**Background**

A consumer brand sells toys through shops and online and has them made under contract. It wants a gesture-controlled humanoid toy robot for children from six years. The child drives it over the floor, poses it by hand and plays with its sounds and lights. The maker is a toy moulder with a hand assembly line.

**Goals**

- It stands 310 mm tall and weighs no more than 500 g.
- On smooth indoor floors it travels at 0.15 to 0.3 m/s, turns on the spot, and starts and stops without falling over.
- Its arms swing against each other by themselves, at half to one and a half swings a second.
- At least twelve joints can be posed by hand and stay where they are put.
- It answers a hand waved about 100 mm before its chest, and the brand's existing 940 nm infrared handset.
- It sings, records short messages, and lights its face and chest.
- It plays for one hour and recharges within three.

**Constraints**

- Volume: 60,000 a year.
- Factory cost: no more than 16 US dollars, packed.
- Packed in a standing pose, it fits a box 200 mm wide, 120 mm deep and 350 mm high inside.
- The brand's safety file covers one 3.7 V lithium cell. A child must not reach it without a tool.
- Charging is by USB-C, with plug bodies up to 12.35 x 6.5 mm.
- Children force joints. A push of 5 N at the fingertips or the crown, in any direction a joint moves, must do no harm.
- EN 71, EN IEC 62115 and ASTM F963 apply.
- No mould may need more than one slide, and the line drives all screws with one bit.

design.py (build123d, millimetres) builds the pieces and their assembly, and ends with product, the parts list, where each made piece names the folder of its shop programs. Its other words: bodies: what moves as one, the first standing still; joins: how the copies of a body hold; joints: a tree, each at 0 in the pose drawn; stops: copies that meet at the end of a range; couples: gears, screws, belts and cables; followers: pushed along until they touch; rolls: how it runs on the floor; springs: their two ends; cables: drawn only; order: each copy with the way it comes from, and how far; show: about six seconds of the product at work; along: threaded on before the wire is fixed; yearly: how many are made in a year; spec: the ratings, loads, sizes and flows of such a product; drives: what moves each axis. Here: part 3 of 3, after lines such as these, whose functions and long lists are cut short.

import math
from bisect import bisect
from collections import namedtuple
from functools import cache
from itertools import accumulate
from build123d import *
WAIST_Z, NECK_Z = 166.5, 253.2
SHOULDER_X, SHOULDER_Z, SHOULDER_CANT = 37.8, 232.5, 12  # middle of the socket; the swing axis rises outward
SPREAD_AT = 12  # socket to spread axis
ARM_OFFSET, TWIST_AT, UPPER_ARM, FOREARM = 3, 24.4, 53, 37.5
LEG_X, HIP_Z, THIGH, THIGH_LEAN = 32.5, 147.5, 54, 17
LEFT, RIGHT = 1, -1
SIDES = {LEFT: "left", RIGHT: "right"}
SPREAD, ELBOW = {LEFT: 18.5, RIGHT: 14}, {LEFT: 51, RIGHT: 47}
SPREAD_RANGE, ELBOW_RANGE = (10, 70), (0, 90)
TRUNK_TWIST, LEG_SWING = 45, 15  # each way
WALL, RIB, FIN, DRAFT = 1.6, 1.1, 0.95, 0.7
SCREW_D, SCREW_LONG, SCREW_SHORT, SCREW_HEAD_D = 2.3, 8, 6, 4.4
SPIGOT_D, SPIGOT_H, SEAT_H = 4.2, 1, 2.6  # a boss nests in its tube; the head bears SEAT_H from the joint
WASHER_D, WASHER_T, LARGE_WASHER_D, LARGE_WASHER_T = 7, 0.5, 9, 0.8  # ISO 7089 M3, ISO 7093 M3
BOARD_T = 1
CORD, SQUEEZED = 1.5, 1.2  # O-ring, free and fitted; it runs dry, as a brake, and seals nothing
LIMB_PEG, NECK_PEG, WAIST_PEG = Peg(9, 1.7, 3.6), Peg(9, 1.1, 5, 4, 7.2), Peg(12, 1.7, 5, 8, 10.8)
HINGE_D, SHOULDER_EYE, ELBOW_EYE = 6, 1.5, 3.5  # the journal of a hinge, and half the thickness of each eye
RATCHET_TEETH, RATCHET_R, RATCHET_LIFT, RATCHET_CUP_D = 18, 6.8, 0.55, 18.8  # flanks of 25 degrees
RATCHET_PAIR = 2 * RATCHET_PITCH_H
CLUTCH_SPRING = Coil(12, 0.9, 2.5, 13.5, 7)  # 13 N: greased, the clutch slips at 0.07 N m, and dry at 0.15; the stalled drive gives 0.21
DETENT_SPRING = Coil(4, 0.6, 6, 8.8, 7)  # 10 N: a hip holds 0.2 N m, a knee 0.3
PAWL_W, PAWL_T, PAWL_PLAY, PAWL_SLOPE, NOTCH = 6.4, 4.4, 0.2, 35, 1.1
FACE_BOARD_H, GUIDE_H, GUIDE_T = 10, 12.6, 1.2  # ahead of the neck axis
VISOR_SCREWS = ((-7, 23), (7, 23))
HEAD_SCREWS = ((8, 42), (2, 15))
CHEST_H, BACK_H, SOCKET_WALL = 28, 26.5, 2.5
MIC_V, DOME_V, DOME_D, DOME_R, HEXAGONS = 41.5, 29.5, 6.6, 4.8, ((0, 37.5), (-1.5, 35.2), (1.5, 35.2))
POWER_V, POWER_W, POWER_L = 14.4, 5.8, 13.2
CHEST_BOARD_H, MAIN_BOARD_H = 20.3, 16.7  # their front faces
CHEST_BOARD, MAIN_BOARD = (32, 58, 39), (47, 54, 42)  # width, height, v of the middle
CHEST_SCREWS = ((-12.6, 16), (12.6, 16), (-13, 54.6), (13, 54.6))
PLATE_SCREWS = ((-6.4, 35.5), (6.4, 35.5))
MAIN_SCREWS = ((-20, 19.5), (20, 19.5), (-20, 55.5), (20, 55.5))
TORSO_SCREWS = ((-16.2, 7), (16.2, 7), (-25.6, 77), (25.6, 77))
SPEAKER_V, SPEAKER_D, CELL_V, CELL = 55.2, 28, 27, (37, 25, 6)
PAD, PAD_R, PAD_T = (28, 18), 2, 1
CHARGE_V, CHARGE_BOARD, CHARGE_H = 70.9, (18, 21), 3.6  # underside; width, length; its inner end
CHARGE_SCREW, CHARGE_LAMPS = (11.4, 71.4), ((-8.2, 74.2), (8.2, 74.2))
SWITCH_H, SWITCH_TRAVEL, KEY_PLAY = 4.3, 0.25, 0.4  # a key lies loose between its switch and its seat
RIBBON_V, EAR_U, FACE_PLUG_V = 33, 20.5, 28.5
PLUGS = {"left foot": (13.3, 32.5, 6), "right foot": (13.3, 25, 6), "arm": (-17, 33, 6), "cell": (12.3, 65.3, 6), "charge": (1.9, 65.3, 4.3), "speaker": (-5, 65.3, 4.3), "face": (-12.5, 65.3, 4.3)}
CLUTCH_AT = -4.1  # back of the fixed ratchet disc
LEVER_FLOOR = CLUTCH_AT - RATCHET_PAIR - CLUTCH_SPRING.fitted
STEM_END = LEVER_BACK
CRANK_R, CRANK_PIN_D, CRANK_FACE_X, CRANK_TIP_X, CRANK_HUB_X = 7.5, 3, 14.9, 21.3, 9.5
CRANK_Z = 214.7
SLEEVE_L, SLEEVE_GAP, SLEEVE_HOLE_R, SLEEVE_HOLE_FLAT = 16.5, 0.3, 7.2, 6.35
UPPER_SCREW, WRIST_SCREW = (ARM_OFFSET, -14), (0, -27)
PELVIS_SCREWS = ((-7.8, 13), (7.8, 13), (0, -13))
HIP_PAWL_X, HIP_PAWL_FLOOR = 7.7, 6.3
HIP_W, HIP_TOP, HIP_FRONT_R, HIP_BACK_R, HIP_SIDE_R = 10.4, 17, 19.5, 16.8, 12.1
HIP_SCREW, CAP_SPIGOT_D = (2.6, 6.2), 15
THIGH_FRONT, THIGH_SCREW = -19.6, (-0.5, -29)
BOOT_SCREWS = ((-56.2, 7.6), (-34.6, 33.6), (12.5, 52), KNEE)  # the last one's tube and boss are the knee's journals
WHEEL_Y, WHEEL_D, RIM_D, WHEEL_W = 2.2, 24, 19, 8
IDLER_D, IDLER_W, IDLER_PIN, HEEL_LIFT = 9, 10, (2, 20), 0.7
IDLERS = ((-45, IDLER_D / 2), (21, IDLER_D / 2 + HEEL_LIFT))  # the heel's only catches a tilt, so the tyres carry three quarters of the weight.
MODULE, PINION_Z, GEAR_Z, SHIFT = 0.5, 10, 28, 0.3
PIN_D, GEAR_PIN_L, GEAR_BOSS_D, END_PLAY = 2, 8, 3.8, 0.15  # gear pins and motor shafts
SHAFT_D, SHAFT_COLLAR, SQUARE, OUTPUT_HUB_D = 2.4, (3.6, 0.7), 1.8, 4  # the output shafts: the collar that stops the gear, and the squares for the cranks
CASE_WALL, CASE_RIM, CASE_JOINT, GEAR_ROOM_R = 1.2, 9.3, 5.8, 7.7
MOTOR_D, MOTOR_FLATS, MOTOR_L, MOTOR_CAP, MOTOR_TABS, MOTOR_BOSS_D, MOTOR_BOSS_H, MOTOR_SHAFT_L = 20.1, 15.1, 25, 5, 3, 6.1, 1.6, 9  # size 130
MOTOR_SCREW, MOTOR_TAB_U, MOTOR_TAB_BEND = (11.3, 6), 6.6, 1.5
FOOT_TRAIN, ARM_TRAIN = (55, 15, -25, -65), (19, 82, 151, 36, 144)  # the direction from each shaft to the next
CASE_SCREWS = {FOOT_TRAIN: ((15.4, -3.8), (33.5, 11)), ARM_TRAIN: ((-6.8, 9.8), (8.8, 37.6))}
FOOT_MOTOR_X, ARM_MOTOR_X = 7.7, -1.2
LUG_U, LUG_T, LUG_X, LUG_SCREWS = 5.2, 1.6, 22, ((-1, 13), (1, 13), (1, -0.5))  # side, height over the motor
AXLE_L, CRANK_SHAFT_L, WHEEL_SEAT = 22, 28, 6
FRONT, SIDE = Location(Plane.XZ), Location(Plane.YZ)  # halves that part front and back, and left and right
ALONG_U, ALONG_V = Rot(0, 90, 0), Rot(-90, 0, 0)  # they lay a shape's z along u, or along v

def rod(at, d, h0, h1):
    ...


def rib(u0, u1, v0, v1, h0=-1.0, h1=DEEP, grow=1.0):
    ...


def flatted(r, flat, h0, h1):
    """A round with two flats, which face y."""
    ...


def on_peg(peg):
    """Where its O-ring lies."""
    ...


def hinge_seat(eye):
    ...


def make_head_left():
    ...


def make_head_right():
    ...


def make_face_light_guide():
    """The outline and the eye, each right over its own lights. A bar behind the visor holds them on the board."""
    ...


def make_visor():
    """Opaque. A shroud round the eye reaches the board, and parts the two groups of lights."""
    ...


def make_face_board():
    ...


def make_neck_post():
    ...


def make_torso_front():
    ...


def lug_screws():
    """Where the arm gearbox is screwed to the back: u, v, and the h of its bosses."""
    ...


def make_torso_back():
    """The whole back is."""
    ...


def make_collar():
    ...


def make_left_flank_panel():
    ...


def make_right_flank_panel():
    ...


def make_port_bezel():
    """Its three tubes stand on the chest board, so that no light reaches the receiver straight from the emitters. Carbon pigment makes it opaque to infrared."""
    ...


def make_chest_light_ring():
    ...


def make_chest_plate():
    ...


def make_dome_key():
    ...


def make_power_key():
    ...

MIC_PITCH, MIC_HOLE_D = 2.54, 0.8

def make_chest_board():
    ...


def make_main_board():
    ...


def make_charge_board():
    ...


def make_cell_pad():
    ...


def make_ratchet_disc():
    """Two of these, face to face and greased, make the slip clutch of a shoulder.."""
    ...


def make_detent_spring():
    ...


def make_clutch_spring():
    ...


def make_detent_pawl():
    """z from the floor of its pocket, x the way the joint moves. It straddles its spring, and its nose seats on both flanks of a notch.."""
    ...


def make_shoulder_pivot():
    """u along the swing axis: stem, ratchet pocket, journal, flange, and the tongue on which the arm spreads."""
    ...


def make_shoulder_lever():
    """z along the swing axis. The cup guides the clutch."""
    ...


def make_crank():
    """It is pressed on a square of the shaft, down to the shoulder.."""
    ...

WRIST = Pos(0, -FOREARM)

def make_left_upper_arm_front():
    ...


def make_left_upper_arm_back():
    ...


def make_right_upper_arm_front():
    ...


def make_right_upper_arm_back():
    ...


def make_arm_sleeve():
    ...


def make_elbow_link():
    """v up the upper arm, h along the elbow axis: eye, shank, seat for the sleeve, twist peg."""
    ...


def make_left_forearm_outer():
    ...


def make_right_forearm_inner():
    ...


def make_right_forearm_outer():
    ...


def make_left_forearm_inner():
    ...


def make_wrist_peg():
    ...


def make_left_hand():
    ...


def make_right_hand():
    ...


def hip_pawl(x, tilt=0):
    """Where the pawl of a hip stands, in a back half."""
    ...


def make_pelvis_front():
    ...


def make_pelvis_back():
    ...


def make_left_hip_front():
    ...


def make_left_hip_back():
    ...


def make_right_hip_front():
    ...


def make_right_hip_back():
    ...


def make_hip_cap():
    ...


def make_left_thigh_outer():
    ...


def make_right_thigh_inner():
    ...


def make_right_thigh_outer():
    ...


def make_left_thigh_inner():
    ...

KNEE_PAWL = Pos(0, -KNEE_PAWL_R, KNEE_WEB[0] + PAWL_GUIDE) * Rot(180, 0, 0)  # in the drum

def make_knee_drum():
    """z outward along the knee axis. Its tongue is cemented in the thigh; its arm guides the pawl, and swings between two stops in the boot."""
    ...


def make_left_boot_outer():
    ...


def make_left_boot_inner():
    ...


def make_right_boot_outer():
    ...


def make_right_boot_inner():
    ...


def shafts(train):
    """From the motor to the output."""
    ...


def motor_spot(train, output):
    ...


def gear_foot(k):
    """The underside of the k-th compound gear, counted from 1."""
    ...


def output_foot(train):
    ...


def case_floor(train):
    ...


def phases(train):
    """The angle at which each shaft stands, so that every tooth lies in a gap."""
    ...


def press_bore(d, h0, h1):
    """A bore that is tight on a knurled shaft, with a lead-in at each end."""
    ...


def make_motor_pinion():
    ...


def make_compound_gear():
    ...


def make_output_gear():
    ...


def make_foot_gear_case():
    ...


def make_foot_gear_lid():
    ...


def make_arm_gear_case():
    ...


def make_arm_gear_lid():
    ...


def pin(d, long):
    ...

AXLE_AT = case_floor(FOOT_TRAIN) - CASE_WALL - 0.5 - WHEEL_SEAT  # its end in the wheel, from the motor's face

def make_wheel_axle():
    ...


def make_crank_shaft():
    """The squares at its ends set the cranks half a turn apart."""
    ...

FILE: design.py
def make_drive_wheel():
    r, w = RIM_D / 2, WHEEL_W
    with BuildPart() as wheel:
        with BuildSketch(Plane.XZ):
            Polygon((0, 0), (r + 1, 0), (r + 1, 1), (r, 1), (r - 0.08, w - 0.5), (r - 0.4, w), (r - 1.3, w), (r - 1.4, 1.4), (2.8, 1.4), (2.7, WHEEL_SEAT + 1.2), (0, WHEEL_SEAT + 1.2), align=None)
        revolve(axis=Axis.Z)
        add(press_bore(SHAFT_D, 0, 20) & rod((0, 0), 5, -1, WHEEL_SEAT), mode=Mode.SUBTRACT)  # the axle is pressed down to its floor
    return wheel.part


def make_tyre():
    with BuildPart() as tyre:
        with BuildSketch(Plane.XY.offset(1)):
            Circle(WHEEL_D / 2)
            Circle(RIM_D / 2 - 0.15, mode=Mode.SUBTRACT)
        extrude(amount=WHEEL_W - 1.5)
        fillet(tyre.edges().filter_by(GeomType.CIRCLE).group_by(SortBy.RADIUS)[-1], 0.8)
    return tyre.part


def make_idler_wheel():
    r, w = IDLER_D / 2, IDLER_W / 2
    with BuildPart() as idler:
        with BuildSketch(Plane.XZ):
            with BuildLine():
                Polyline((r - 0.3, w - 0.5), (2.2, w - 0.5), (2.1, w), (1.1, w), (1.1, -w), (2.1, -w), (2.2, 0.5 - w), (r - 0.3, 0.5 - w))
                ThreePointArc((r - 0.3, 0.5 - w), (r, 0), (r - 0.3, w - 0.5))
            make_face()
        revolve(axis=Axis.Z)
    return idler.part


# ================================================================ bought parts
def make_motor():
    with BuildPart() as motor:
        add(flatted(MOTOR_D / 2, MOTOR_FLATS / 2, MOTOR_CAP - MOTOR_L, 0))
        fillet(motor.faces().sort_by(Axis.Z)[-1].edges(), 0.9)
        add(flatted(MOTOR_D / 2 - 0.5, MOTOR_FLATS / 2 - 0.5, -MOTOR_L, MOTOR_CAP - MOTOR_L))  # end cap
        add(rod((0, 0), MOTOR_BOSS_D, -MOTOR_L - MOTOR_TABS / 2, MOTOR_BOSS_H))  # bearings
        add(rod((0, 0), PIN_D + 0.04, -2.6, 3), mode=Mode.SUBTRACT)
        for side in SIDES:  # terminals, bent over for their leads
            add(rib(side * (MOTOR_TAB_U - 0.2), side * (MOTOR_TAB_U + 0.2), -1, 1, -MOTOR_L, -MOTOR_L - MOTOR_TAB_BEND, 0))
            add(rib(side * MOTOR_TAB_U, side * (MOTOR_TAB_U - MOTOR_TABS + MOTOR_TAB_BEND), -1, 1, 0.4 - MOTOR_L - MOTOR_TAB_BEND, -MOTOR_L - MOTOR_TAB_BEND, 0))
    return motor.part


def make_motor_shaft():
    with BuildPart() as shaft:
        add(rod((0, 0), PIN_D, -2.5, MOTOR_SHAFT_L))
        chamfer(shaft.edges().group_by(Axis.Z)[-1], 0.2)
    return shaft.part


def make_screw(long):
    r, head = SCREW_D / 2, SCREW_HEAD_D / 2
    with BuildPart() as screw:
        with BuildSketch(Plane.XZ):
            Polygon((0, -long), (0.25, -long), (r, 0.8 * SCREW_D - long), (r, 0), (head, 0), (head, 1.1), (head - 0.75, 1.9), (0, 1.9), align=None)
        revolve(axis=Axis.Z)
        with Locations((0, 0, 1.9)):
            Box(2.4, 0.6, 2, mode=Mode.SUBTRACT)
            Box(0.6, 2.4, 2, mode=Mode.SUBTRACT)
    return screw.part


def make_washer(d, thick):
    with BuildPart() as washer:
        Cylinder(d / 2, thick, align=(Align.CENTER, Align.CENTER, Align.MIN))
        Hole(1.6)
    return washer.part


def make_o_ring(bore):
    with BuildPart() as ring:
        Torus((bore + CORD) / 2, CORD / 2)
    return ring.part


def make_switch_body():
    with BuildPart() as body:
        Box(6, 6, 3.5, align=(Align.CENTER, Align.CENTER, Align.MIN))
        with Locations((0, -2.25, 0), (0, 2.25, 0)):
            Box(9, 0.7, 0.3, align=(Align.CENTER, Align.CENTER, Align.MIN))  # terminals
        add(rod((0, 0), 3.7, 2.7 - SWITCH_TRAVEL, 4), mode=Mode.SUBTRACT)
    return body.part


def make_switch_button():
    with BuildPart() as button:
        add(rod((0, 0), 3.5, 2.7, SWITCH_H))
        chamfer(button.edges().group_by(Axis.Z)[-1], 0.15)
    return button.part


def make_microphone():
    with BuildPart() as capsule:
        Cylinder(3, 2.9, align=(Align.CENTER, Align.CENTER, Align.MIN))
        fillet(capsule.edges().group_by(Axis.Z)[-1], 0.25)
        add([rod((side * MIC_PITCH / 2, 0), 0.4, -2, 0.1) for side in (1, -1)])
    return capsule.part


def make_speaker():
    r = SPEAKER_D / 2
    with BuildPart() as speaker:
        with BuildSketch(Plane.XZ):  # cone, rim, basket and magnet
            Polygon((0, -0.8), (4.8, -1.8), (r - 3, -0.4), (r - 2, -0.4), (r - 2, 0), (r, 0), (r, -1.1), (r - 2.3, -1.1), (r - 2.6, -3.1), (6.75, -3.1), (6.75, -5), (0, -5), align=None)
        revolve(axis=Axis.Z)
        with Locations((0, -9, -3.4)):
            Box(5, 3.6, 0.8)  # terminals
    return speaker.part


def make_cell():
    with BuildPart() as cell:
        Box(*CELL, align=(Align.CENTER, Align.CENTER, Align.MIN))
        fillet(cell.edges().filter_by(Axis.X), 1.8)
    return cell.part


# ================================================================ where everything stands
OVER = Rot(180, 0, 0)
AT_TORSO, AT_PELVIS = Pos(0, 0, WAIST_Z) * FRONT, Pos(0, 0, HIP_Z) * FRONT
AT_HEAD, AT_FACE = Pos(0, 0, NECK_Z) * SIDE, Pos(0, 0, NECK_Z) * FRONT
AT_CHEST_BOARD, AT_MAIN_BOARD = AT_TORSO * Pos(0, 0, CHEST_BOARD_H - BOARD_T), AT_TORSO * Pos(0, 0, MAIN_BOARD_H) * Rot(0, 180, 0)
AT_CHARGE_BOARD = Pos(0, CHARGE_H, WAIST_Z + CHARGE_V)
AT_BACK = Pos(0, BACK_H - WALL, WAIST_Z) * FRONT  # the inside of the back wall
AT_KEYS = [AT_TORSO * Pos(0, v, CHEST_BOARD_H) for v in (DOME_V, POWER_V)]


def facing(side):
    """Turns a piece that serves both sides."""
    return Rot(0, 0, 90 - 90 * side)


def at_pivot(side):
    return facing(side) * Pos(SHOULDER_X, 0, SHOULDER_Z) * Rot(0, -SHOULDER_CANT, 0) * FRONT


def at_lever(side):
    return at_pivot(side) * ALONG_U


def at_arm(side):
    return Pos((at_pivot(side) * Pos(SPREAD_AT, 0)).position) * Rot(0, -side * SPREAD[side], 0)


def at_elbow(side):
    return at_arm(side) * Pos(side * ARM_OFFSET, 0, -UPPER_ARM)


def at_sleeve(side):
    return at_elbow(side) * Pos(0, 0, UPPER_ARM - TWIST_AT - SLEEVE_GAP) * facing(side)


def at_forearm(side):
    return at_elbow(side) * Rot(-ELBOW[side], 0, 0) * SIDE


def at_hand(side):
    return at_forearm(side) * WRIST


def at_thigh(side):
    return Pos(side * LEG_X, 0, HIP_Z) * Rot(-THIGH_LEAN, 0, 0)


def at_drum(side):
    return at_thigh(side) * Pos(0, 0, -THIGH) * facing(side) * SIDE


def at_cap(side):
    return at_thigh(side) * facing(side) * SIDE * Pos(0, 0, HIP_W)


def at_boot(side):
    return Pos(side * LEG_X, 0, 0) * SIDE


def at_idler(side, at):
    return at_boot(side) * Pos(*at)


# each gearbox: its train, and where its motor's front face stands
GEARBOXES = {f"{name} foot": (FOOT_TRAIN, at_boot(side) * Pos(*motor_spot(FOOT_TRAIN, (WHEEL_Y, WHEEL_D / 2)), FOOT_MOTOR_X)) for side, name in SIDES.items()}
GEARBOXES["arm"] = (ARM_TRAIN, SIDE * Pos(*motor_spot(ARM_TRAIN, (0, CRANK_Z)), ARM_MOTOR_X))
FEET = [f"{name} foot" for name in SIDES.values()]


def on_shaft(box, k, h):
    train, place = GEARBOXES[box]
    return place * Pos(*shafts(train)[k], h) * Rot(0, 0, phases(train)[k])


def at_wheel(box):
    return on_shaft(box, -1, case_floor(FOOT_TRAIN) - CASE_WALL - 0.5) * OVER


def at_crank(side):
    return Pos(0, 0, CRANK_Z) * Rot(0, 90 - 90 * side, 0) * SIDE * Pos(0, 0, CRANK_HUB_X) * Rot(0, 0, 180)


def driven(place, spots, way, seat=SEAT_H):
    """Screws whose heads lie at way * seat."""
    return [place * Pos(*at, way * seat) * Rot(90 - 90 * way, 0, 0) for at in spots]


def each_side(name, places):
    return {f"{word} {name}": places(side) for side, word in SIDES.items()}


CLUTCHES = each_side("shoulder", lambda s: at_lever(s) * Pos(0, 0, CLUTCH_AT) * OVER)  # the back of the fixed disc, looking toward the spring
DISCS = {k: [place, place * Pos(0, 0, RATCHET_PAIR) * OVER] for k, place in CLUTCHES.items()}
PAWLS = {
    **each_side("hip", lambda s: [at_thigh(s) * ALONG_V * hip_pawl(s * (HIP_PAWL_X - LEG_X))]),
    **each_side("knee", lambda s: [at_drum(s) * KNEE_PAWL])}
GEARS = {box: [on_shaft(box, k, gear_foot(k)) for k in range(1, len(train))] for box, (train, _) in GEARBOXES.items()}
GEAR_PINS = {box: [place * Pos(0, 0, -1.4) for place in places] for box, places in GEARS.items()}
HINGE_RINGS = {
    **each_side("spread", lambda s: [at_arm(s) * FRONT * Pos(0, 0, -SHOULDER_EYE - SQUEEZED / 2)]),
    **each_side("elbow", lambda s: [at_forearm(s) * Pos(0, 0, -s * (ELBOW_EYE + SQUEEZED / 2))])}
TWIST_RINGS = {
    **each_side("twist", lambda s: [at_elbow(s) * SIDE * Pos(0, UPPER_ARM - TWIST_AT) * on_peg(LIMB_PEG)]),
    **each_side("wrist", lambda s: [at_hand(s) * on_peg(LIMB_PEG)]),
    "neck": [AT_HEAD * on_peg(NECK_PEG)]}
MOTOR_WASHERS = {f"{box} motor": [place * Pos(*MOTOR_SCREW, -MOTOR_L) * OVER] for box, (_, place) in GEARBOXES.items()}
WASHERS = {
    **each_side("lever", lambda s: [at_lever(s) * Pos(0, 0, STEM_END) * OVER]),
    "charge": [AT_TORSO * Pos(*CHARGE_SCREW, -CHARGE_H)]}
SCREWS = {
    **{k: [place * Pos(0, 0, thick)] for table, thick in ((MOTOR_WASHERS, LARGE_WASHER_T), (WASHERS, WASHER_T)) for k, (place,) in table.items()},
    **{f"{box} lid": driven(place, CASE_SCREWS[train], 1, CASE_JOINT + SEAT_H) for box, (train, place) in GEARBOXES.items()},
    "head": driven(AT_HEAD, HEAD_SCREWS, -1),
    "torso": driven(AT_TORSO, TORSO_SCREWS, -1),
    "lugs": [AT_TORSO * Pos(u, v, LUG_T - h) for u, v, h in lug_screws()],
    "pelvis": driven(AT_PELVIS, PELVIS_SCREWS, -1),
    **each_side("upper arm", lambda s: driven(at_arm(s) * FRONT, [(0, 0)], -1, hinge_seat(SHOULDER_EYE)) + driven(at_arm(s) * FRONT, [(s * UPPER_SCREW[0], UPPER_SCREW[1])], -1)),
    **each_side("forearm", lambda s: driven(at_forearm(s), [(0, 0)], -s, hinge_seat(ELBOW_EYE)) + driven(at_forearm(s), [WRIST_SCREW], -s)),
    **each_side("hip", lambda s: driven(at_thigh(s) * FRONT, [(s * HIP_SCREW[0], HIP_SCREW[1])], -1)),
    **each_side("thigh", lambda s: driven(at_thigh(s) * SIDE, [THIGH_SCREW], -s)),
    **each_side("boot", lambda s: driven(at_boot(s), BOOT_SCREWS, -s))}
BOARD_SCREWS = {
    "face": driven(AT_FACE, VISOR_SCREWS, -1, -FACE_BOARD_H),
    "plate": driven(AT_CHEST_BOARD, PLATE_SCREWS, -1, 0),
    "chest": driven(AT_CHEST_BOARD, CHEST_SCREWS, -1, 0),
    "main": driven(AT_MAIN_BOARD, MAIN_SCREWS, 1, BOARD_T)}


def all_of(table):
    return [place for places in table.values() for place in places]


if __name__ == "__main__":
    screw, board_screw, washer, motor_washer = make_screw(SCREW_LONG), make_screw(SCREW_SHORT), make_washer(WASHER_D, WASHER_T), make_washer(LARGE_WASHER_D, LARGE_WASHER_T)
    ratchet_disc, clutch_spring, pawl, detent_spring = make_ratchet_disc(), make_clutch_spring(), make_detent_pawl(), make_detent_spring()
    hinge_ring, twist_ring = make_o_ring(HINGE_D), make_o_ring(LIMB_PEG.d)
    pivot, lever, crank, sleeve, link, wrist_peg = make_shoulder_pivot(), make_shoulder_lever(), make_crank(), make_arm_sleeve(), make_elbow_link(), make_wrist_peg()
    hip_cap, drum, idler, wheel, tyre, axle = make_hip_cap(), make_knee_drum(), make_idler_wheel(), make_drive_wheel(), make_tyre(), make_wheel_axle()
    motor, motor_shaft, pinion, gear, output_gear = make_motor(), make_motor_shaft(), make_motor_pinion(), make_compound_gear(), make_output_gear()
    foot_case, foot_lid, switch_body, switch_button = make_foot_gear_case(), make_foot_gear_lid(), make_switch_body(), make_switch_button()

    gear_pin, idler_pin = pin(PIN_D, GEAR_PIN_L), pin(*IDLER_PIN)
    assembly = Compound(children=[
        AT_PELVIS * make_pelvis_front(),  # Pelvis front-1
        AT_PELVIS * make_pelvis_back(),  # Pelvis back-1
        AT_TORSO * on_peg(WAIST_PEG) * make_o_ring(WAIST_PEG.d),  # Waist friction ring-1
        AT_TORSO * make_torso_front(),  # Torso front-1
        AT_TORSO * make_torso_back(),  # Torso back-1
        AT_TORSO * make_collar(),  # Collar-1
        AT_TORSO * make_left_flank_panel(),  # Left flank panel-1
        AT_TORSO * make_right_flank_panel(),  # Right flank panel-1
        AT_TORSO * make_port_bezel(),  # Port bezel-1
        AT_TORSO * make_chest_light_ring(),  # Chest light ring-1
        AT_TORSO * make_chest_plate(),  # Chest plate-1
        AT_KEYS[0] * Pos(0, 0, SWITCH_H) * make_dome_key(),  # Dome key-1
        AT_KEYS[1] * Pos(0, 0, SWITCH_H) * make_power_key(),  # Power key-1
        *[place * switch_body for place in AT_KEYS],  # Tactile switch body
        *[place * switch_button for place in AT_KEYS],  # Tactile switch button
        AT_TORSO * Pos(0, MIC_V, CHEST_BOARD_H) * make_microphone(),  # Microphone-1
        AT_CHEST_BOARD * make_chest_board(),  # Chest board-1
        AT_MAIN_BOARD * make_main_board(),  # Main board-1
        AT_CHARGE_BOARD * make_charge_board(),  # Charge board-1
        AT_BACK * Pos(0, SPEAKER_V, 1) * Rot(0, 180, 0) * Rot(0, 0, 180) * make_speaker(),  # Speaker-1
        AT_BACK * Pos(0, CELL_V) * make_cell_pad(),  # Cell pad-1
        AT_BACK * Pos(0, CELL_V, PAD_T) * make_cell(),  # Cell-1
        AT_HEAD * make_neck_post(),  # Neck post-1
        AT_HEAD * make_head_left(),  # Head left-1
        AT_HEAD * make_head_right(),  # Head right-1
        AT_FACE * make_visor(),  # Visor-1
        AT_FACE * make_face_light_guide(),  # Face light guide-1
        AT_FACE * Pos(0, 0, FACE_BOARD_H) * make_face_board(),  # Face board-1
        *[at_pivot(side) * pivot for side in SIDES],  # Shoulder pivot
        *[at_lever(side) * lever for side in SIDES],  # Shoulder lever
        *[at_crank(side) * crank for side in SIDES],  # Crank
        Pos(-CRANK_SHAFT_L / 2, 0, CRANK_Z) * SIDE * make_crank_shaft(),  # Crank shaft-1
        at_arm(LEFT) * FRONT * make_left_upper_arm_front(),  # Left upper arm front-1
        at_arm(LEFT) * FRONT * make_left_upper_arm_back(),  # Left upper arm back-1
        at_arm(RIGHT) * FRONT * make_right_upper_arm_front(),  # Right upper arm front-1
        at_arm(RIGHT) * FRONT * make_right_upper_arm_back(),  # Right upper arm back-1
        *[at_sleeve(side) * sleeve for side in SIDES],  # Arm sleeve
        *[at_elbow(side) * facing(side) * SIDE * link for side in SIDES],  # Elbow link
        at_forearm(LEFT) * make_left_forearm_outer(),  # Left forearm outer-1
        at_forearm(LEFT) * make_left_forearm_inner(),  # Left forearm inner-1
        at_forearm(RIGHT) * make_right_forearm_outer(),  # Right forearm outer-1
        at_forearm(RIGHT) * make_right_forearm_inner(),  # Right forearm inner-1
        *[at_hand(side) * wrist_peg for side in SIDES],  # Wrist peg
        at_hand(LEFT) * make_left_hand(),  # Left hand-1
        at_hand(RIGHT) * make_right_hand(),  # Right hand-1
        at_thigh(LEFT) * FRONT * make_left_hip_front(),  # Left hip front-1
        at_thigh(LEFT) * FRONT * make_left_hip_back(),  # Left hip back-1
        at_thigh(RIGHT) * FRONT * make_right_hip_front(),  # Right hip front-1
        at_thigh(RIGHT) * FRONT * make_right_hip_back(),  # Right hip back-1
        *[at_cap(side) * hip_cap for side in SIDES],  # Hip cap
        at_thigh(LEFT) * SIDE * make_left_thigh_outer(),  # Left thigh outer-1
        at_thigh(LEFT) * SIDE * make_left_thigh_inner(),  # Left thigh inner-1
        at_thigh(RIGHT) * SIDE * make_right_thigh_outer(),  # Right thigh outer-1
        at_thigh(RIGHT) * SIDE * make_right_thigh_inner(),  # Right thigh inner-1
        *[at_drum(side) * drum for side in SIDES],  # Knee drum
        at_boot(LEFT) * make_left_boot_outer(),  # Left boot outer-1
        at_boot(LEFT) * make_left_boot_inner(),  # Left boot inner-1
        at_boot(RIGHT) * make_right_boot_outer(),  # Right boot outer-1
        at_boot(RIGHT) * make_right_boot_inner(),  # Right boot inner-1
        *[at_idler(side, at) * idler for side in SIDES for at in IDLERS],  # Idler wheel
        *[at_idler(side, at) * Pos(0, 0, -IDLER_PIN[1] / 2) * idler_pin for side in SIDES for at in IDLERS],  # Idler pin
        *[at_wheel(box) * wheel for box in FEET],  # Drive wheel
        *[at_wheel(box) * tyre for box in FEET],  # Tyre
        *[on_shaft(box, -1, AXLE_AT) * axle for box in FEET],  # Wheel axle
        *[GEARBOXES[box][1] * foot_case for box in FEET],  # Foot gear case
        *[GEARBOXES[box][1] * foot_lid for box in FEET],  # Foot gear lid
        GEARBOXES["arm"][1] * make_arm_gear_case(),  # Arm gear case-1
        GEARBOXES["arm"][1] * make_arm_gear_lid(),  # Arm gear lid-1
        *[place * motor for _, place in GEARBOXES.values()],  # Motor
        *[place * motor_shaft for _, place in GEARBOXES.values()],  # Motor shaft
        *[on_shaft(box, 0, MOTOR_SHAFT_L - 4) * pinion for box in GEARBOXES],  # Motor pinion
        *[place * gear for place in all_of(GEARS)],  # Compound gear
        *[place * gear_pin for place in all_of(GEAR_PINS)],  # Gear pin
        *[on_shaft(box, -1, output_foot(train)) * output_gear for box, (train, _) in GEARBOXES.items()],  # Output gear
        *[place * ratchet_disc for place in all_of(DISCS)],  # Ratchet disc
        *[place * Pos(0, 0, RATCHET_PAIR) * clutch_spring for place in CLUTCHES.values()],  # Clutch spring
        *[place * pawl for place in all_of(PAWLS)],  # Detent pawl
        *[place * detent_spring for place in all_of(PAWLS)],  # Detent spring
        *[place * hinge_ring for place in all_of(HINGE_RINGS)],  # Hinge friction ring
        *[place * twist_ring for place in all_of(TWIST_RINGS)],  # Twist friction ring
        *[place * washer for place in all_of(WASHERS)],  # Washer
        *[place * motor_washer for place in all_of(MOTOR_WASHERS)],  # Motor washer
        *[place * screw for place in all_of(SCREWS)],  # Screw
        *[place * board_screw for place in all_of(BOARD_SCREWS)],  # Board screw
    ])


# ================================================================ the product
def made(finish, material, *names):
    return {name: {"folder": name.lower().replace(" ", "_"), "material": material, "finish": finish} for name in names}


def both(*names):
    return [f"{side} {name}" for name in names for side in ("Left", "Right")]


def ones(*names):
    return [f"{name}-1" for name in names]


def copies(piece, table, key):
    """The names of the copies that a table lists under a key."""
    first = sum(len(table[k]) for k in list(table)[:list(table).index(key)])
    return [f"{piece}-{first + k + 1}" for k in range(len(table[key]))]


def spot(place, *local):
    return [round(c, 4) for c in (place * Pos(*local)).position]


def way(place, *local):
    return [round(a - b, 6) for a, b in zip((place * Pos(*local)).position, place.position)]


def screws(key):
    """The screws under a key, and after them their washer."""
    if key in BOARD_SCREWS:
        return copies("Board screw", BOARD_SCREWS, key)
    washers = [name for piece, table in (("Washer", WASHERS), ("Motor washer", MOTOR_WASHERS)) if key in table for name in copies(piece, table, key)]
    return copies("Screw", SCREWS, key) + washers


def put(names, direction=None, travel=30):
    return {"put": [names] if isinstance(names, str) else list(names), **({"from": list(direction), "travel": travel} if direction else {})}


def screwed_in(key, travel=30):
    along = way({**SCREWS, **BOARD_SCREWS}[key][0], 0, 0, 1)
    return [put(name, along, travel) for name in screws(key)[::-1]] if key in WASHERS | MOTOR_WASHERS else [put(screws(key), along, travel)]


def group(name, *steps):
    return {"group": name, "steps": list(steps)}


PLUS_X, MINUS_X, AHEAD, BEHIND, UP = (1, 0, 0), (-1, 0, 0), (0, -1, 0), (0, 1, 0), (0, 0, 1)
WHITE, GREY, DARK, NAVY = "#f1efec plastic", "#77757f plastic", "#3b3f4a plastic", "#161a3c plastic"
MOTOR_NAME = "small brushed DC motor 130, 3.7 V, 13000 rpm, with a knurled shaft and 100 nF across its terminals"
SWITCH_NAME = "tactile switch 6 x 6 x 4.3, surface mount, 1.6 N"
PIECES = {
    **made(WHITE, "ABS", "Pelvis front", "Pelvis back", "Torso front", "Torso back", "Chest plate", "Dome key", "Power key", "Arm sleeve",
           *both("upper arm front", "upper arm back", "forearm outer", "forearm inner", "thigh outer", "thigh inner", "boot outer", "boot inner")),
    **made(NAVY, "ABS", "Head left", "Head right", "Collar", "Neck post"),
    **made(GREY, "ABS", "Port bezel", "Shoulder pivot", *both("flank panel")),
    **made("#55525c plastic", "ABS", "Hip cap", *both("hip front", "hip back")),
    **made(DARK, "ABS", "Knee drum", "Wrist peg", "Drive wheel", "Foot gear case", "Foot gear lid", "Arm gear case", "Arm gear lid"),
    **made(DARK, "PVC", *both("hand")),
    **made(GREY, "acetal (POM)", "Elbow link", "Idler wheel"),
    **made("#ece6d4 plastic", "acetal (POM)", "Motor pinion", "Compound gear", "Output gear", "Crank", "Shoulder lever", "Ratchet disc", "Detent pawl"),
    **made("#0a1770 plastic", "ABS", "Visor"),
    **made("#35d8ff plastic", "PC", "Face light guide"),
    **made("#ffa6ee plastic", "PC", "Chest light ring"),
    **made("black rubber", "TPE", "Tyre"),
    **made("grey foam", "foam", "Cell pad"),
    **made("zinc steel", "bolt steel 23MnB4", "Wheel axle", "Crank shaft"),
    **made("steel", "spring steel", "Detent spring", "Clutch spring"),
    **made("green", "FR4", "Main board", "Face board", "Charge board"),
    **made("black", "FR4", "Chest board"),  # it is seen through the ports
    "Motor": {"bought": MOTOR_NAME, "material": "steel", "finish": "zinc steel", "grams": 16.6},
    "Motor shaft": {"bought": MOTOR_NAME, "material": "steel", "finish": "steel", "grams": 0.27},
    "Cell": {"bought": "high-rate lithium pouch cell 602535, 3.7 V, 0.5 Ah, 10 C, 6 x 25 x 37, with 6 A protection board, thermistor and a five-way JST PH lead", "material": "cell in aluminium foil", "finish": "aluminium", "grams": 10.5},
    "Speaker": {"bought": "toy speaker 28 x 5 with solder tabs, 8 ohm, 0.5 W", "material": "zinc steel", "finish": "zinc steel", "grams": 5.5},
    "Microphone": {"bought": "electret capsule 6 x 2.9 with two pins, -42 dB", "material": "aluminium", "finish": "black", "grams": 0.26},
    "Tactile switch body": {"bought": SWITCH_NAME, "material": "pa6", "finish": "black plastic", "grams": 0.25},
    "Tactile switch button": {"bought": SWITCH_NAME, "material": "pom", "finish": "grey plastic", "grams": 0.025},
    "Screw": {"bought": f"TAPPING {SCREW_D}x{SCREW_LONG}"},
    "Board screw": {"bought": f"TAPPING {SCREW_D}x{SCREW_SHORT}"},
    "Washer": {"bought": "ISO7089 M3"},
    "Motor washer": {"bought": "large or penny washer ISO7093 M3, 9 x 0.8, zinc steel", "material": "steel", "finish": "zinc steel", "grams": 0.35},
    "Gear pin": {"bought": f"ISO2338 {PIN_D}x{GEAR_PIN_L}"},
    "Idler pin": {"bought": "ISO2338 {}x{}".format(*IDLER_PIN)},
    **{f"{name} friction ring": {"bought": f"ORING {bore}x{CORD}"} for name, bore in (("Hinge", HINGE_D), ("Twist", LIMB_PEG.d), ("Waist", WAIST_PEG.d))}}

TORSO_PIECES = ["Torso front", "Torso back", "Collar", "Neck post", *both("flank panel"), "Port bezel", "Chest light ring", "Chest plate", "Microphone",
                "Chest board", "Main board", "Charge board", "Speaker", "Cell pad", "Cell", "Arm gear case", "Arm gear lid"]
(NECK_RING,) = copies("Twist friction ring", TWIST_RINGS, "neck")
bodies = {
    "pelvis": [*ones("Pelvis front", "Pelvis back", "Waist friction ring"), *screws("pelvis")],
    "torso": [*ones(*TORSO_PIECES), NECK_RING, "Tactile switch body-1", "Tactile switch body-2", *(name for key in ("torso", "lugs", "charge", "plate", "chest", "main") for name in screws(key))],
    "head": [*ones("Head left", "Head right", "Visor", "Face light guide", "Face board"), *screws("head"), *screws("face")]}
joints, stops, couples, followers, springs, drives, rollers, order = [], [], [], [], [], [], [], []
joins = [["Speaker-1", "Torso back-1", "glue"], ["Cell pad-1", "Torso back-1", "glue"], ["Cell-1", "Cell pad-1", "glue"], ["Microphone-1", "Chest board-1", "solder"],
         *([name, "Torso back-1", "glue"] for name in ones("Collar", *both("flank panel")))]


def joint(name, on, moves, place, axis, span=None, ends=(), kind="hinge", **words):
    """Lists a joint at a frame's origin, with the two copies that meet at each end of its span."""
    joints.append({"name": name, "type": kind, "on": on, "moves": moves, "at": spot(place, 0, 0, 0), "axis": way(place, *axis), **({"range": list(span)} if span else {}), **words})
    stops.extend({"joint": name, "at": at, "between": list(pair)} for at, pair in zip(span or (), ends))


def detent(key, on, place, slider, against, coil, sizes, lift):
    """A disc or pawl that its spring presses on the teeth. place is the spring's fixed seat, with z toward them."""
    bodies[f"{key} detent"] = [slider]
    bodies[on].append(coil)
    joint(f"{key} detent", on, f"{key} detent", place * Pos(0, 0, sizes.fitted), (0, 0, -1), (0, lift + 0.2), kind="slide")  # only the teeth lift it
    followers.append({"joint": f"{key} detent", "between": [slider, against], "toward": -1})
    springs.append({"copy": coil, "from": [f"{key} detent", spot(place, 0, 0, sizes.fitted)], "to": [on, spot(place, 0, 0, 0)]})


def gearbox(box, n, on, output, case, lid, shaft):
    """Motor, gears and case; every shaft follows the next toward the output."""
    gears, pins, motor = copies("Compound gear", GEARS, box), copies("Gear pin", GEAR_PINS, box), [f"Motor-{n}", f"Motor shaft-{n}"]
    names, wheels = [f"{box} rotor", *(f"{box} gear {k + 1}" for k in range(len(gears))), output], [f"Motor pinion-{n}", *gears, f"Output gear-{n}"]
    bodies[on] += [motor[0], *pins, *screws(f"{box} motor"), *screws(f"{box} lid")]
    for k, name in enumerate(names):
        bodies[name] = [wheels[k], *([motor[1]] if k == 0 else [shaft] if name == output else [])]
        joint(name, on, name, on_shaft(box, k, 0), (0, 0, 1))
    couples.extend({"follows": names[k], "drive": names[k + 1], "ratio": -GEAR_Z / PINION_Z, "between": wheels[k:k + 2]} for k in reversed(range(len(names) - 1)))
    joins.extend([[wheels[0], motor[1], "press"], [wheels[-1], shaft, "press"]])
    ratio = (GEAR_Z / PINION_Z) ** (len(names) - 1)
    torque = ratio * 0.9 ** (len(names) - 1) / 1000
    drives.append({"joint": output, "by": motor, "rated": round(MOTOR_RATED * torque, 3), "peak": round(MOTOR_STALL * torque, 3), "speed": round(6 * MOTOR_RPM / ratio)})
    order.extend([
        group(f"{box} output", put(shaft), put(wheels[-1], PLUS_X)),
        group(f"{box} gearbox", put(case), put(motor, MINUS_X, 40), *screwed_in(f"{box} motor"), put(wheels[0], PLUS_X), put(pins, PLUS_X), put(f"@{box} output", PLUS_X, 40),
              *(put(gear, PLUS_X) for gear in reversed(gears)), put(lid, PLUS_X), *screwed_in(f"{box} lid"))])


def leg(side, n):
    word, out, inward, at = SIDES[side], (side, 0, 0), (-side, 0, 0), at_thigh(side)
    hip_front, hip_back, thigh_outer, thigh_inner, boot_outer, boot_inner = ones(*(f"{word.title()} {name}" for name in ("hip front", "hip back", "thigh outer", "thigh inner", "boot outer", "boot inner")))
    cap, drum, wheel, tyre, axle, case, lid = (f"{name}-{n}" for name in ("Hip cap", "Knee drum", "Drive wheel", "Tyre", "Wheel axle", "Foot gear case", "Foot gear lid"))
    idlers, idler_pins = ([f"{name}-{2 * n - 1}", f"{name}-{2 * n}"] for name in ("Idler wheel", "Idler pin"))
    thigh, boot, foot = f"{word} thigh", f"{word} boot", f"{word} foot"
    (hip_at,), (knee_at,) = PAWLS[f"{word} hip"], PAWLS[f"{word} knee"]
    (hip_spring, knee_spring), pawls = ([copies(piece, PAWLS, f"{word} {name}")[0] for name in ("hip", "knee")] for piece in ("Detent spring", "Detent pawl"))
    bodies[thigh] = [hip_front, hip_back, cap, thigh_outer, thigh_inner, drum, *screws(f"{word} hip"), *screws(thigh)]
    bodies[boot] = [boot_outer, boot_inner, case, lid, *idler_pins, *screws(boot)]
    swing = (-LEG_SWING, LEG_SWING)
    joint(f"{word} hip", "pelvis", thigh, at, (1, 0, 0), swing, [(hip_back, "Pelvis back-1"), (hip_front, "Pelvis front-1")], holds_by=[pawls[0], "Pelvis back-1"], lifted=True)
    joint(f"{word} knee", thigh, boot, at * Pos(0, 0, -THIGH), (1, 0, 0), swing, [(drum, boot_outer)] * 2, holds_by=[pawls[1], boot_inner], lifted=True)
    detent(f"{word} hip", thigh, hip_at, pawls[0], "Pelvis back-1", hip_spring, DETENT_SPRING, NOTCH)
    detent(f"{word} knee", thigh, knee_at, pawls[1], boot_inner, knee_spring, DETENT_SPRING, NOTCH)
    gearbox(foot, n, boot, f"{word} wheel", case, lid, axle)
    bodies[f"{word} wheel"] += [wheel, tyre]
    rollers.extend([[f"{word} wheel", tyre], [f"{word} toe idler", idlers[0]]])
    for name, idler, centre in zip(("toe", "heel"), idlers, IDLERS):
        bodies[f"{word} {name} idler"] = [idler]
        joint(f"{word} {name} idler", boot, f"{word} {name} idler", at_idler(side, centre), (0, 0, 1))
    joins.extend([[wheel, axle, "press"], [tyre, wheel, "press"], [cap, hip_front, "glue"], [hip_back, hip_front, "glue"], *([name, thigh_outer, "glue"] for name in (hip_front, hip_back, drum))])
    order.extend([
        group(f"{word} roller", put(wheel), put(tyre, MINUS_X)),
        group(f"{foot} drive", put(f"@{foot} gearbox"), put(f"@{word} roller", MINUS_X, 40)),
        group(f"{word} hip block", put(hip_front), put(hip_back, way(at, 0, 1, 0)), *screwed_in(f"{word} hip"), put(cap, out)),
        group(thigh, put(thigh_outer), put(f"@{word} hip block", inward, 50), put(drum, inward), put(thigh_inner, inward, 40), *screwed_in(thigh)),
        group(f"{word} leg", put(boot_outer), put(idler_pins, inward, 40), put(idlers, inward, 40), put(f"@{thigh}", inward, 50), put(f"@{foot} drive", inward, 50),
              put(knee_spring, inward), put(pawls[1], inward), put(boot_inner, inward, 50), *screwed_in(boot, 40))])


def arm(side, n):
    word, at, axis = SIDES[side], at_arm(side), at_lever(side)
    front, back, outer, inner, hand = ones(*(f"{word.title()} {name}" for name in ("upper arm front", "upper arm back", "forearm outer", "forearm inner", "hand")))
    pivot, lever, crank, sleeve, link, peg, coil = (f"{name}-{n}" for name in ("Shoulder pivot", "Shoulder lever", "Crank", "Arm sleeve", "Elbow link", "Wrist peg", "Clutch spring"))
    spread_ring, elbow_ring = (copies("Hinge friction ring", HINGE_RINGS, f"{word} {name}")[0] for name in ("spread", "elbow"))
    twist_ring, wrist_ring = (copies("Twist friction ring", TWIST_RINGS, f"{word} {name}")[0] for name in ("twist", "wrist"))
    discs = copies("Ratchet disc", DISCS, f"{word} shoulder")
    bodies.update({
        f"{word} lever": [lever], f"{word} shoulder": [pivot, discs[0], *screws(f"{word} lever")], f"{word} upper arm": [front, back, spread_ring, *screws(f"{word} upper arm")],
        f"{word} sleeve": [link, sleeve, twist_ring], f"{word} forearm": [outer, inner, elbow_ring, *screws(f"{word} forearm")], f"{word} hand": [hand, peg, wrist_ring]})
    bodies["crank"].append(crank)
    joint(f"{word} shoulder swing", "torso", f"{word} lever", axis, (0, 0, -side), (-SWING, SWING))
    joint(f"{word} shoulder clutch", f"{word} lever", f"{word} shoulder", axis, (0, 0, -side), holds_by=discs)
    joint(f"{word} arm spread", f"{word} shoulder", f"{word} upper arm", at, (0, -side, 0), [a - SPREAD[side] for a in SPREAD_RANGE], [(front, pivot)] * 2, holds_by=[spread_ring, pivot])
    joint(f"{word} arm twist", f"{word} upper arm", f"{word} sleeve", at * Pos(side * ARM_OFFSET, 0, -TWIST_AT), (0, 0, side), holds_by=[twist_ring, front],
          after={f"{word} elbow": -ELBOW[side]})  # no lead passes it or the wrist, so both turn all round; a bent forearm meets the body first
    joint(f"{word} elbow", f"{word} sleeve", f"{word} forearm", at_elbow(side), (-1, 0, 0), [a - ELBOW[side] for a in ELBOW_RANGE], [(outer, link)] * 2, holds_by=[elbow_ring, link])
    joint(f"{word} wrist", f"{word} forearm", f"{word} hand", at_hand(side), (0, side, 0), holds_by=[wrist_ring, outer])
    detent(f"{word} shoulder", f"{word} lever", axis * Pos(0, 0, LEVER_FLOOR), discs[1], discs[0], coil, CLUTCH_SPRING, RATCHET_LIFT)
    followers.append({"joint": f"{word} shoulder swing", "between": [lever, crank], "pushed": True})
    joins.extend([[crank, "Crank shaft-1", "press"], [peg, hand, "glue"]])
    inward, across, up_arm, up_forearm = way(axis, 0, 0, -1), way(at, -side, 0, 0), way(at, 0, 0, 1), way(at_hand(side), 0, 1, 0)
    order.extend([
        group(f"{word} hand", put(hand), put(peg, up_forearm), put(wrist_ring, up_forearm)),
        group(f"{word} sleeve", put(link), put(sleeve, up_arm), put(twist_ring, up_arm)),
        group(f"{word} forearm", put(outer), put(f"@{word} hand", across, 40), put(f"@{word} sleeve", across), put(elbow_ring, across), put(inner, across), *screwed_in(f"{word} forearm")),
        group(f"{word} shoulder", put(pivot), *(put(name, inward) for name in (*discs, coil, lever)), *screwed_in(f"{word} lever")),
        group(f"{word} arm", put(front), put(f"@{word} forearm", BEHIND), put(f"@{word} shoulder", BEHIND), put(spread_ring, BEHIND), put(back, BEHIND), *screwed_in(f"{word} upper arm"))])


MOTOR_RATED, MOTOR_STALL, MOTOR_RPM = 0.6, 2.3, 9200  # mN m, mN m, rpm at the rated torque: behind cell, fuse, bridge and leads
SWING = 35  # the cranks swing the levers 33 degrees each way; the clutches set that stroke anywhere round the axis
turn = (-TRUNK_TWIST, TRUNK_TWIST)
joint("waist", "pelvis", "torso", AT_TORSO, (0, 1, 0), turn, [("Pelvis back-1", "Torso back-1"), ("Pelvis front-1", "Torso front-1")], holds_by=["Waist friction ring-1", "Torso front-1"])
joint("neck", "torso", "head", AT_HEAD, (0, 1, 0), turn, [("Neck post-1", "Head right-1"), ("Neck post-1", "Head left-1")], holds_by=[NECK_RING, "Head left-1"])
for n, (key, seat) in enumerate((("Dome key", "Chest plate-1"), ("Power key", "Torso front-1")), 1):
    button, switch = f"Tactile switch button-{n}", f"Tactile switch body-{n}"
    bodies[key.lower()] = [f"{key}-1", button]  # the key only pushes the button, which stays put while the key takes up its play
    joint(key.lower(), "torso", key.lower(), AT_KEYS[n - 1] * Pos(0, 0, SWITCH_H), (0, 0, -1), (-KEY_PLAY, SWITCH_TRAVEL), [(f"{key}-1", seat), (button, switch)], "slide", holds_by=[button, switch])
    joins.append([switch, "Chest board-1", "solder"])
gearbox("arm", 3, "torso", "crank", "Arm gear case-1", "Arm gear lid-1", "Crank shaft-1")
for n, side in enumerate(SIDES, 1):
    leg(side, n)
    arm(side, n)
# The leads are bought with their plugs on. Those of the feet are laid into the open halves of boot, thigh, hip and pelvis; that of the face passes the neck's bore.
# The front is plugged up while it stands 50 mm off, and the spare length is then tucked away above the gearbox and beside it.
hip_springs, hip_pawls = ([copies(piece, PAWLS, f"{word} hip")[0] for word in SIDES.values()] for piece in ("Detent spring", "Detent pawl"))
hip_pocket = way(PAWLS["left hip"][0], 0, 0, 1)
hook = {"at": spot(at_crank(LEFT), 0, CRANK_R, CRANK_TIP_X - CRANK_HUB_X - 3), "axis": way(at_lever(LEFT), 0, 0, 1), "angle": 30}  # the left lever is slipped over its crank pin, and swung down
order += [
    group("legs", put("Pelvis front-1"), put("@left leg", BEHIND, 100), put("@right leg", BEHIND, 100), put(hip_springs, hip_pocket), put(hip_pawls, hip_pocket),
          put("Pelvis back-1", BEHIND, 40), *screwed_in("pelvis"), put("Waist friction ring-1", UP)),
    group("arm drive", put("@arm gearbox"), put("Crank-1", PLUS_X), put("Crank-2", MINUS_X)),
    group("face", put("Visor-1"), put("Face light guide-1", BEHIND), put("Face board-1", BEHIND), *screwed_in("face")),
    group("neck", put("Neck post-1"), put("Collar-1", UP), put(NECK_RING, UP)),
    group("head", put("Head left-1"), put("@face", MINUS_X, 50), put("@neck", MINUS_X, 50), put("Head right-1", MINUS_X, 50), *screwed_in("head")),
    group("chest", put("Chest board-1"), *(put([f"Tactile switch body-{n}", f"Tactile switch button-{n}"], AHEAD) for n in (1, 2)),
          *(put(name, AHEAD) for name in ones("Microphone", "Chest light ring", "Dome key", "Chest plate")), *screwed_in("plate")),
    group("front", put("Torso front-1"), put(ones("Port bezel", "Power key"), BEHIND, 40), put("@chest", BEHIND, 40), *screwed_in("chest"), put("Main board-1", BEHIND), *screwed_in("main")),
    put("Torso back-1"), put(ones("Speaker", "Cell pad", "Charge board"), AHEAD, 40), put("Cell-1", AHEAD, 40), *screwed_in("charge"), put("@right arm", AHEAD, 50),
    {**put("@arm drive"), "path": [[5.4, -0.2, 0], [0, -50, 0]]}, *screwed_in("lugs"), {**put("@left arm"), "turn": hook, "path": [[3.5 * c for c in hook["axis"]], [0, -50, 0]]},
    put("@legs", AHEAD, 50), put("@head", AHEAD, 50), put(ones(*both("flank panel")), AHEAD, 40), put("@front", AHEAD, 50), *screwed_in("torso")]


def lead(d, colour, *stations):
    """A cable through (body, point), heading at each point from the one before to the one after."""
    points = [Vector(point) for _, point in stations]
    heading = lambda k: sum(((b - a).normalized() for a, b in zip(points[max(k - 1, 0):k + 1], points[max(k - 1, 0) + 1:k + 2])), Vector()).normalized()
    return {"d": d, "finish": f"{colour} plastic", "through": [[body, [round(c, 2) for c in points[k]], [round(c, 3) for c in heading(k)]] for k, (body, _) in enumerate(stations)]}


def on(body, place, *points):
    return [(body, spot(place, *point)) for point in points]


def from_plug(name, dx=0.0, dv=0.0):
    x, v, high = PLUGS[name]
    return on("torso", AT_TORSO * Pos(x + dx, v + dv, MAIN_BOARD_H - BOARD_T - high), (0, 0, 0), (0, 0, -2))


def stowed(name, shift):
    """One wire of a lead's spare loop, which lies beside the others by that shift."""
    return on("torso", AT_TORSO * Pos(*shift), *SPARE_LOOPS[name])


def foot_wire(side, pole):
    word, shift, lane = SIDES[side], 0.5 * pole, side + 0.5 * pole
    return lead(WIRE_D, POLES[pole], *from_plug(f"{word} foot", dv=pole), *on("torso", AT_TORSO, (18, PLUGS[f"{word} foot"][1] + pole, 4)), *stowed("feet", (0, 0.6 * lane, 0.6 * lane)),
                *on("torso", AT_TORSO, (11.5, 10, 2 + lane), (4.6, 9.3, lane)),
                *on("pelvis", AT_PELVIS, (0.6 * side, 24, lane), (0.6 * side, 12, -shift), (0.6 * side, 4.5, -shift), (5 * side, 0, -shift), (14 * side, 0, -shift)),
                *on(f"{word} thigh", at_thigh(side), (-8 * side, shift, 0), (-side, shift, -6), (-side, shift, -15), (-4 * side + shift, 4, -23), (-6 * side + shift, 4.9, -29),
                    (-7 * side + shift, 2, -34), (-7 * side + shift, 0, -41), (-7.5 * side + shift, 7.5, -THIGH), (-7.5 * side + shift, 1.5, -THIGH - 12)),
                *on(f"{word} boot", Pos(side * LEG_X, 0, 0), *((-7.5 * side + shift, y, z) for y, z in ((-15, 79.6), (-7, 73), (-9, 62))), (-9, -21 + pole, 48), (-14.5, -25.5 + 1.5 * pole, 28)),
                *on(f"{word} boot", GEARBOXES[f"{word} foot"][1], (pole * 3.6, 7, -MOTOR_L - 1.2), (pole * 5.8, 1, -MOTOR_L - 1.2)))


# Rails: the cell gives 3.7 V, 6 A at most, to the main board over two contacts of 2 A a pole; all three motors stalled, with lights and sound, take 3.7 A from it as it sags.
# Its regulator gives 3.0 V, 0.2 A, to the controller and the flash; a pin of the controller feeds the infrared receiver and the microphone, and another reads the cell's voltage.
# A 0.5 A resettable fuse guards the thin leads to the face, the chest and the charge board.
# USB-C gives 5 V, 0.3 A, to the charge board, which feeds the cell through the charge lead, reads its thermistor, and lights a red lamp while it charges and a green one when it has done.
# Each of the three motors (0.43 A rated; 1.25 A stalled in this circuit) has a 0.5 A resettable fuse and an H-bridge of 1.8 A on the main board, and a red and a black wire.
# The speaker has the amplifier and two wires. Spots of hot melt hold the soldered leads beside their terminals; they aren't drawn
# The ten-wire ribbon carries the emitters, receiver, chest lights, microphone and both keys; the face lead carries both groups of face lights.
# The power key puts the controller to sleep and so stops all three bridges and the sensors. There is no brake, encoder, fan or stop button.
# The controller takes 0.2 s over each start and stop of the wheels: a sudden reversal would topple the robot.
CELL_WIRE_D, WIRE_D, SIGNAL_D, POLES = 1.2, 0.9, 0.6, {1: "red", -1: "black"}  # AWG 24 and 26 in JST PH plugs, AWG 30 in JST SH plugs
SPARE_LOOPS = {  # in the torso, clear of the cranks and levers.
    "feet": ((25, 31.5, 2.5), (28.5, 30, -4), (27.8, 26, -10.5), (27.5, 19.5, -10), (27.8, 17, -3), (27, 17, 5), (21, 16, 8.5), (16, 14, 6)),
    "arm": ((-14.5, 32.5, 5), (-12.2, 32.2, 1.8), (-13.4, 32.2, -1.4), (-17, 32.2, -2.2), (-20.4, 32.2, 2), (-20.6, 32.2, 11), (-24.6, 32, 15), (-28.6, 31.5, 12)),
    "cell": ((9, 66, 1.5), (-6, 66, 2), (-12.5, 66, -4.5), (-6, 66, -11.5), (6, 65.5, -11.5), (11.5, 60, -14.5), (12, 50, -17)),
    "speaker": ((-7.5, 68.5, 5.5), (-12, 75, 4.5), (-14, 77, -2), (-13.5, 76, -10), (-14, 70, -15.5), (-13.5, 59, -16.5), (-10, 51, -16.5), (-3.5, 50.5, -16.5), (0, 57, -15.5)),
    "charge": ((5, 68.5, 7), (10, 72, 7), (14, 75, 3), (14.5, 77, -8), (10.5, 78, -12), (6.5, 78, -8), (6.5, 77.5, 2), (3.5, 76, 6.5), (0, 73.6, 3)),
    "face": ((-13, 68, 7.2), (-13.5, 72, 8.5), (-11, 73.5, 12), (-4, 74, 13.5), (5, 74.3, 14), (9, 76.5, 11), (5, 78.7, 8.6), (-5, 78.5, 9), (-8.5, 77.5, 4.5), (-4, 76.5, 0.5))}
cables = [
    *(foot_wire(side, pole) for side in SIDES for pole in POLES),
    *(lead(WIRE_D, POLES[pole], *from_plug("arm", dv=pole), *stowed("arm", (0, pole / 2, 0)), *on("torso", AT_TORSO, (-29.4, 28.5, 4 - 4.5 * pole)),
           *on("torso", GEARBOXES["arm"][1], (pole * 5.2, 5, -MOTOR_L - 1.8), (pole * 5.8, 1, -MOTOR_L - 1.2))) for pole in POLES),
    *(lead(SIGNAL_D, POLES[pole], *from_plug("speaker", dx=pole / 2), *stowed("speaker", (pole / 2, 0, pole / 2)), *on("torso", AT_TORSO, (1.5 * pole, SPEAKER_V + 7.4, -16.4), (1.5 * pole, SPEAKER_V + 9, -20.1))) for pole in POLES),
    *(lead(CELL_WIRE_D, colour, *from_plug("cell", dx=2 * k), *stowed("cell", (0.5 * k, 1.1 * k, 0)), *on("torso", AT_TORSO, (12 + 1.3 * k, 44, -19.5), (12 + 1.3 * k, CELL_V + CELL[1] / 2, -20.9)))
      for k, colour in enumerate(("red", "red", "yellow", "black", "black"), -2)),
    *(lead(SIGNAL_D, colour, *from_plug("charge", dx=x), *stowed("charge", (0.5 * x, 0.4 * x, 0)), *on("torso", AT_CHARGE_BOARD, (x, -3, BOARD_T + 1.5), (x, 0, BOARD_T + 1.5)))
      for x, colour in ((1.5, "red"), (0.5, "yellow"), (-0.5, "black"), (-1.5, "white"))),
    *(lead(SIGNAL_D, colour, *from_plug("face", dx=k), *stowed("face", (0.4 * k, 0.5 * k, 0)), *on("torso", AT_TORSO, (k, 80.5, 0), (k, 84, 0), (k, 92, 0)),
           *on("head", AT_FACE, (k, 13, 4.5), (k, 20, 3), (k, FACE_PLUG_V - 3, 0), (k, FACE_PLUG_V, 3.2), (k, FACE_PLUG_V, FACE_BOARD_H - 4.3)))
      for k, colour in ((1, "red"), (0, "blue"), (-1, "white"))),
    *(lead(SIGNAL_D, colour, *on("torso", AT_TORSO * Pos(0, RIBBON_V + 4.5 - k), (EAR_U, 0, CHEST_BOARD_H + 1.5), (23.4, 0, 20.4), (26.4, 0, 16.8), (25.6, 0, 14.6), (MAIN_BOARD[0] / 2, 0, MAIN_BOARD_H - BOARD_T - 1.5)))
      for k, colour in enumerate(("red", "black", *["grey"] * 7, "black")))]

product = {
    "name": "Gesture-controlled humanoid toy robot",
    "yearly": 60000,
    "pieces": PIECES, "bodies": bodies, "joins": joins, "joints": joints, "stops": stops, "couples": couples, "followers": followers, "springs": springs,
    "rolls": {"along": list(AHEAD), "wheels": rollers},
    "drives": drives, "cables": cables, "order": order,
    "show": [
        {"move": {"power key": SWITCH_TRAVEL}, "seconds": 0.2},
        {"move": {"power key": 0}, "light": True, "seconds": 0.2},
        {"move": {"roll": 150, "crank": 360, "neck": 25}, "seconds": 2, "steady": True},
        {"move": {"waist": 25, "neck": -25, "left arm spread": 40, "right arm spread": 40, "left elbow": 35, "right elbow": 35, "left wrist": 60, "right wrist": 60}, "seconds": 1},
        {"move": {"waist": -25, "left arm twist": 60, "right arm twist": 60, "left shoulder clutch": 60, "crank": 540}, "seconds": 1},
        {"move": {"waist": 0, "neck": 0, "left hip": -LEG_SWING, "right hip": -LEG_SWING, "left knee": LEG_SWING, "right knee": LEG_SWING}, "seconds": 0.8},
        {"move": {"roll": 0, "crank": 720, **{f"{word} {name}": 0 for word in SIDES.values() for name in ("hip", "knee", "shoulder clutch", "arm spread", "arm twist", "elbow", "wrist")}}, "seconds": 1.5}],
    "spec": {"size": [None, None, 310], "grams": 410, "volts": 3.7, "watts": 1.8, "run_hours": 1}}
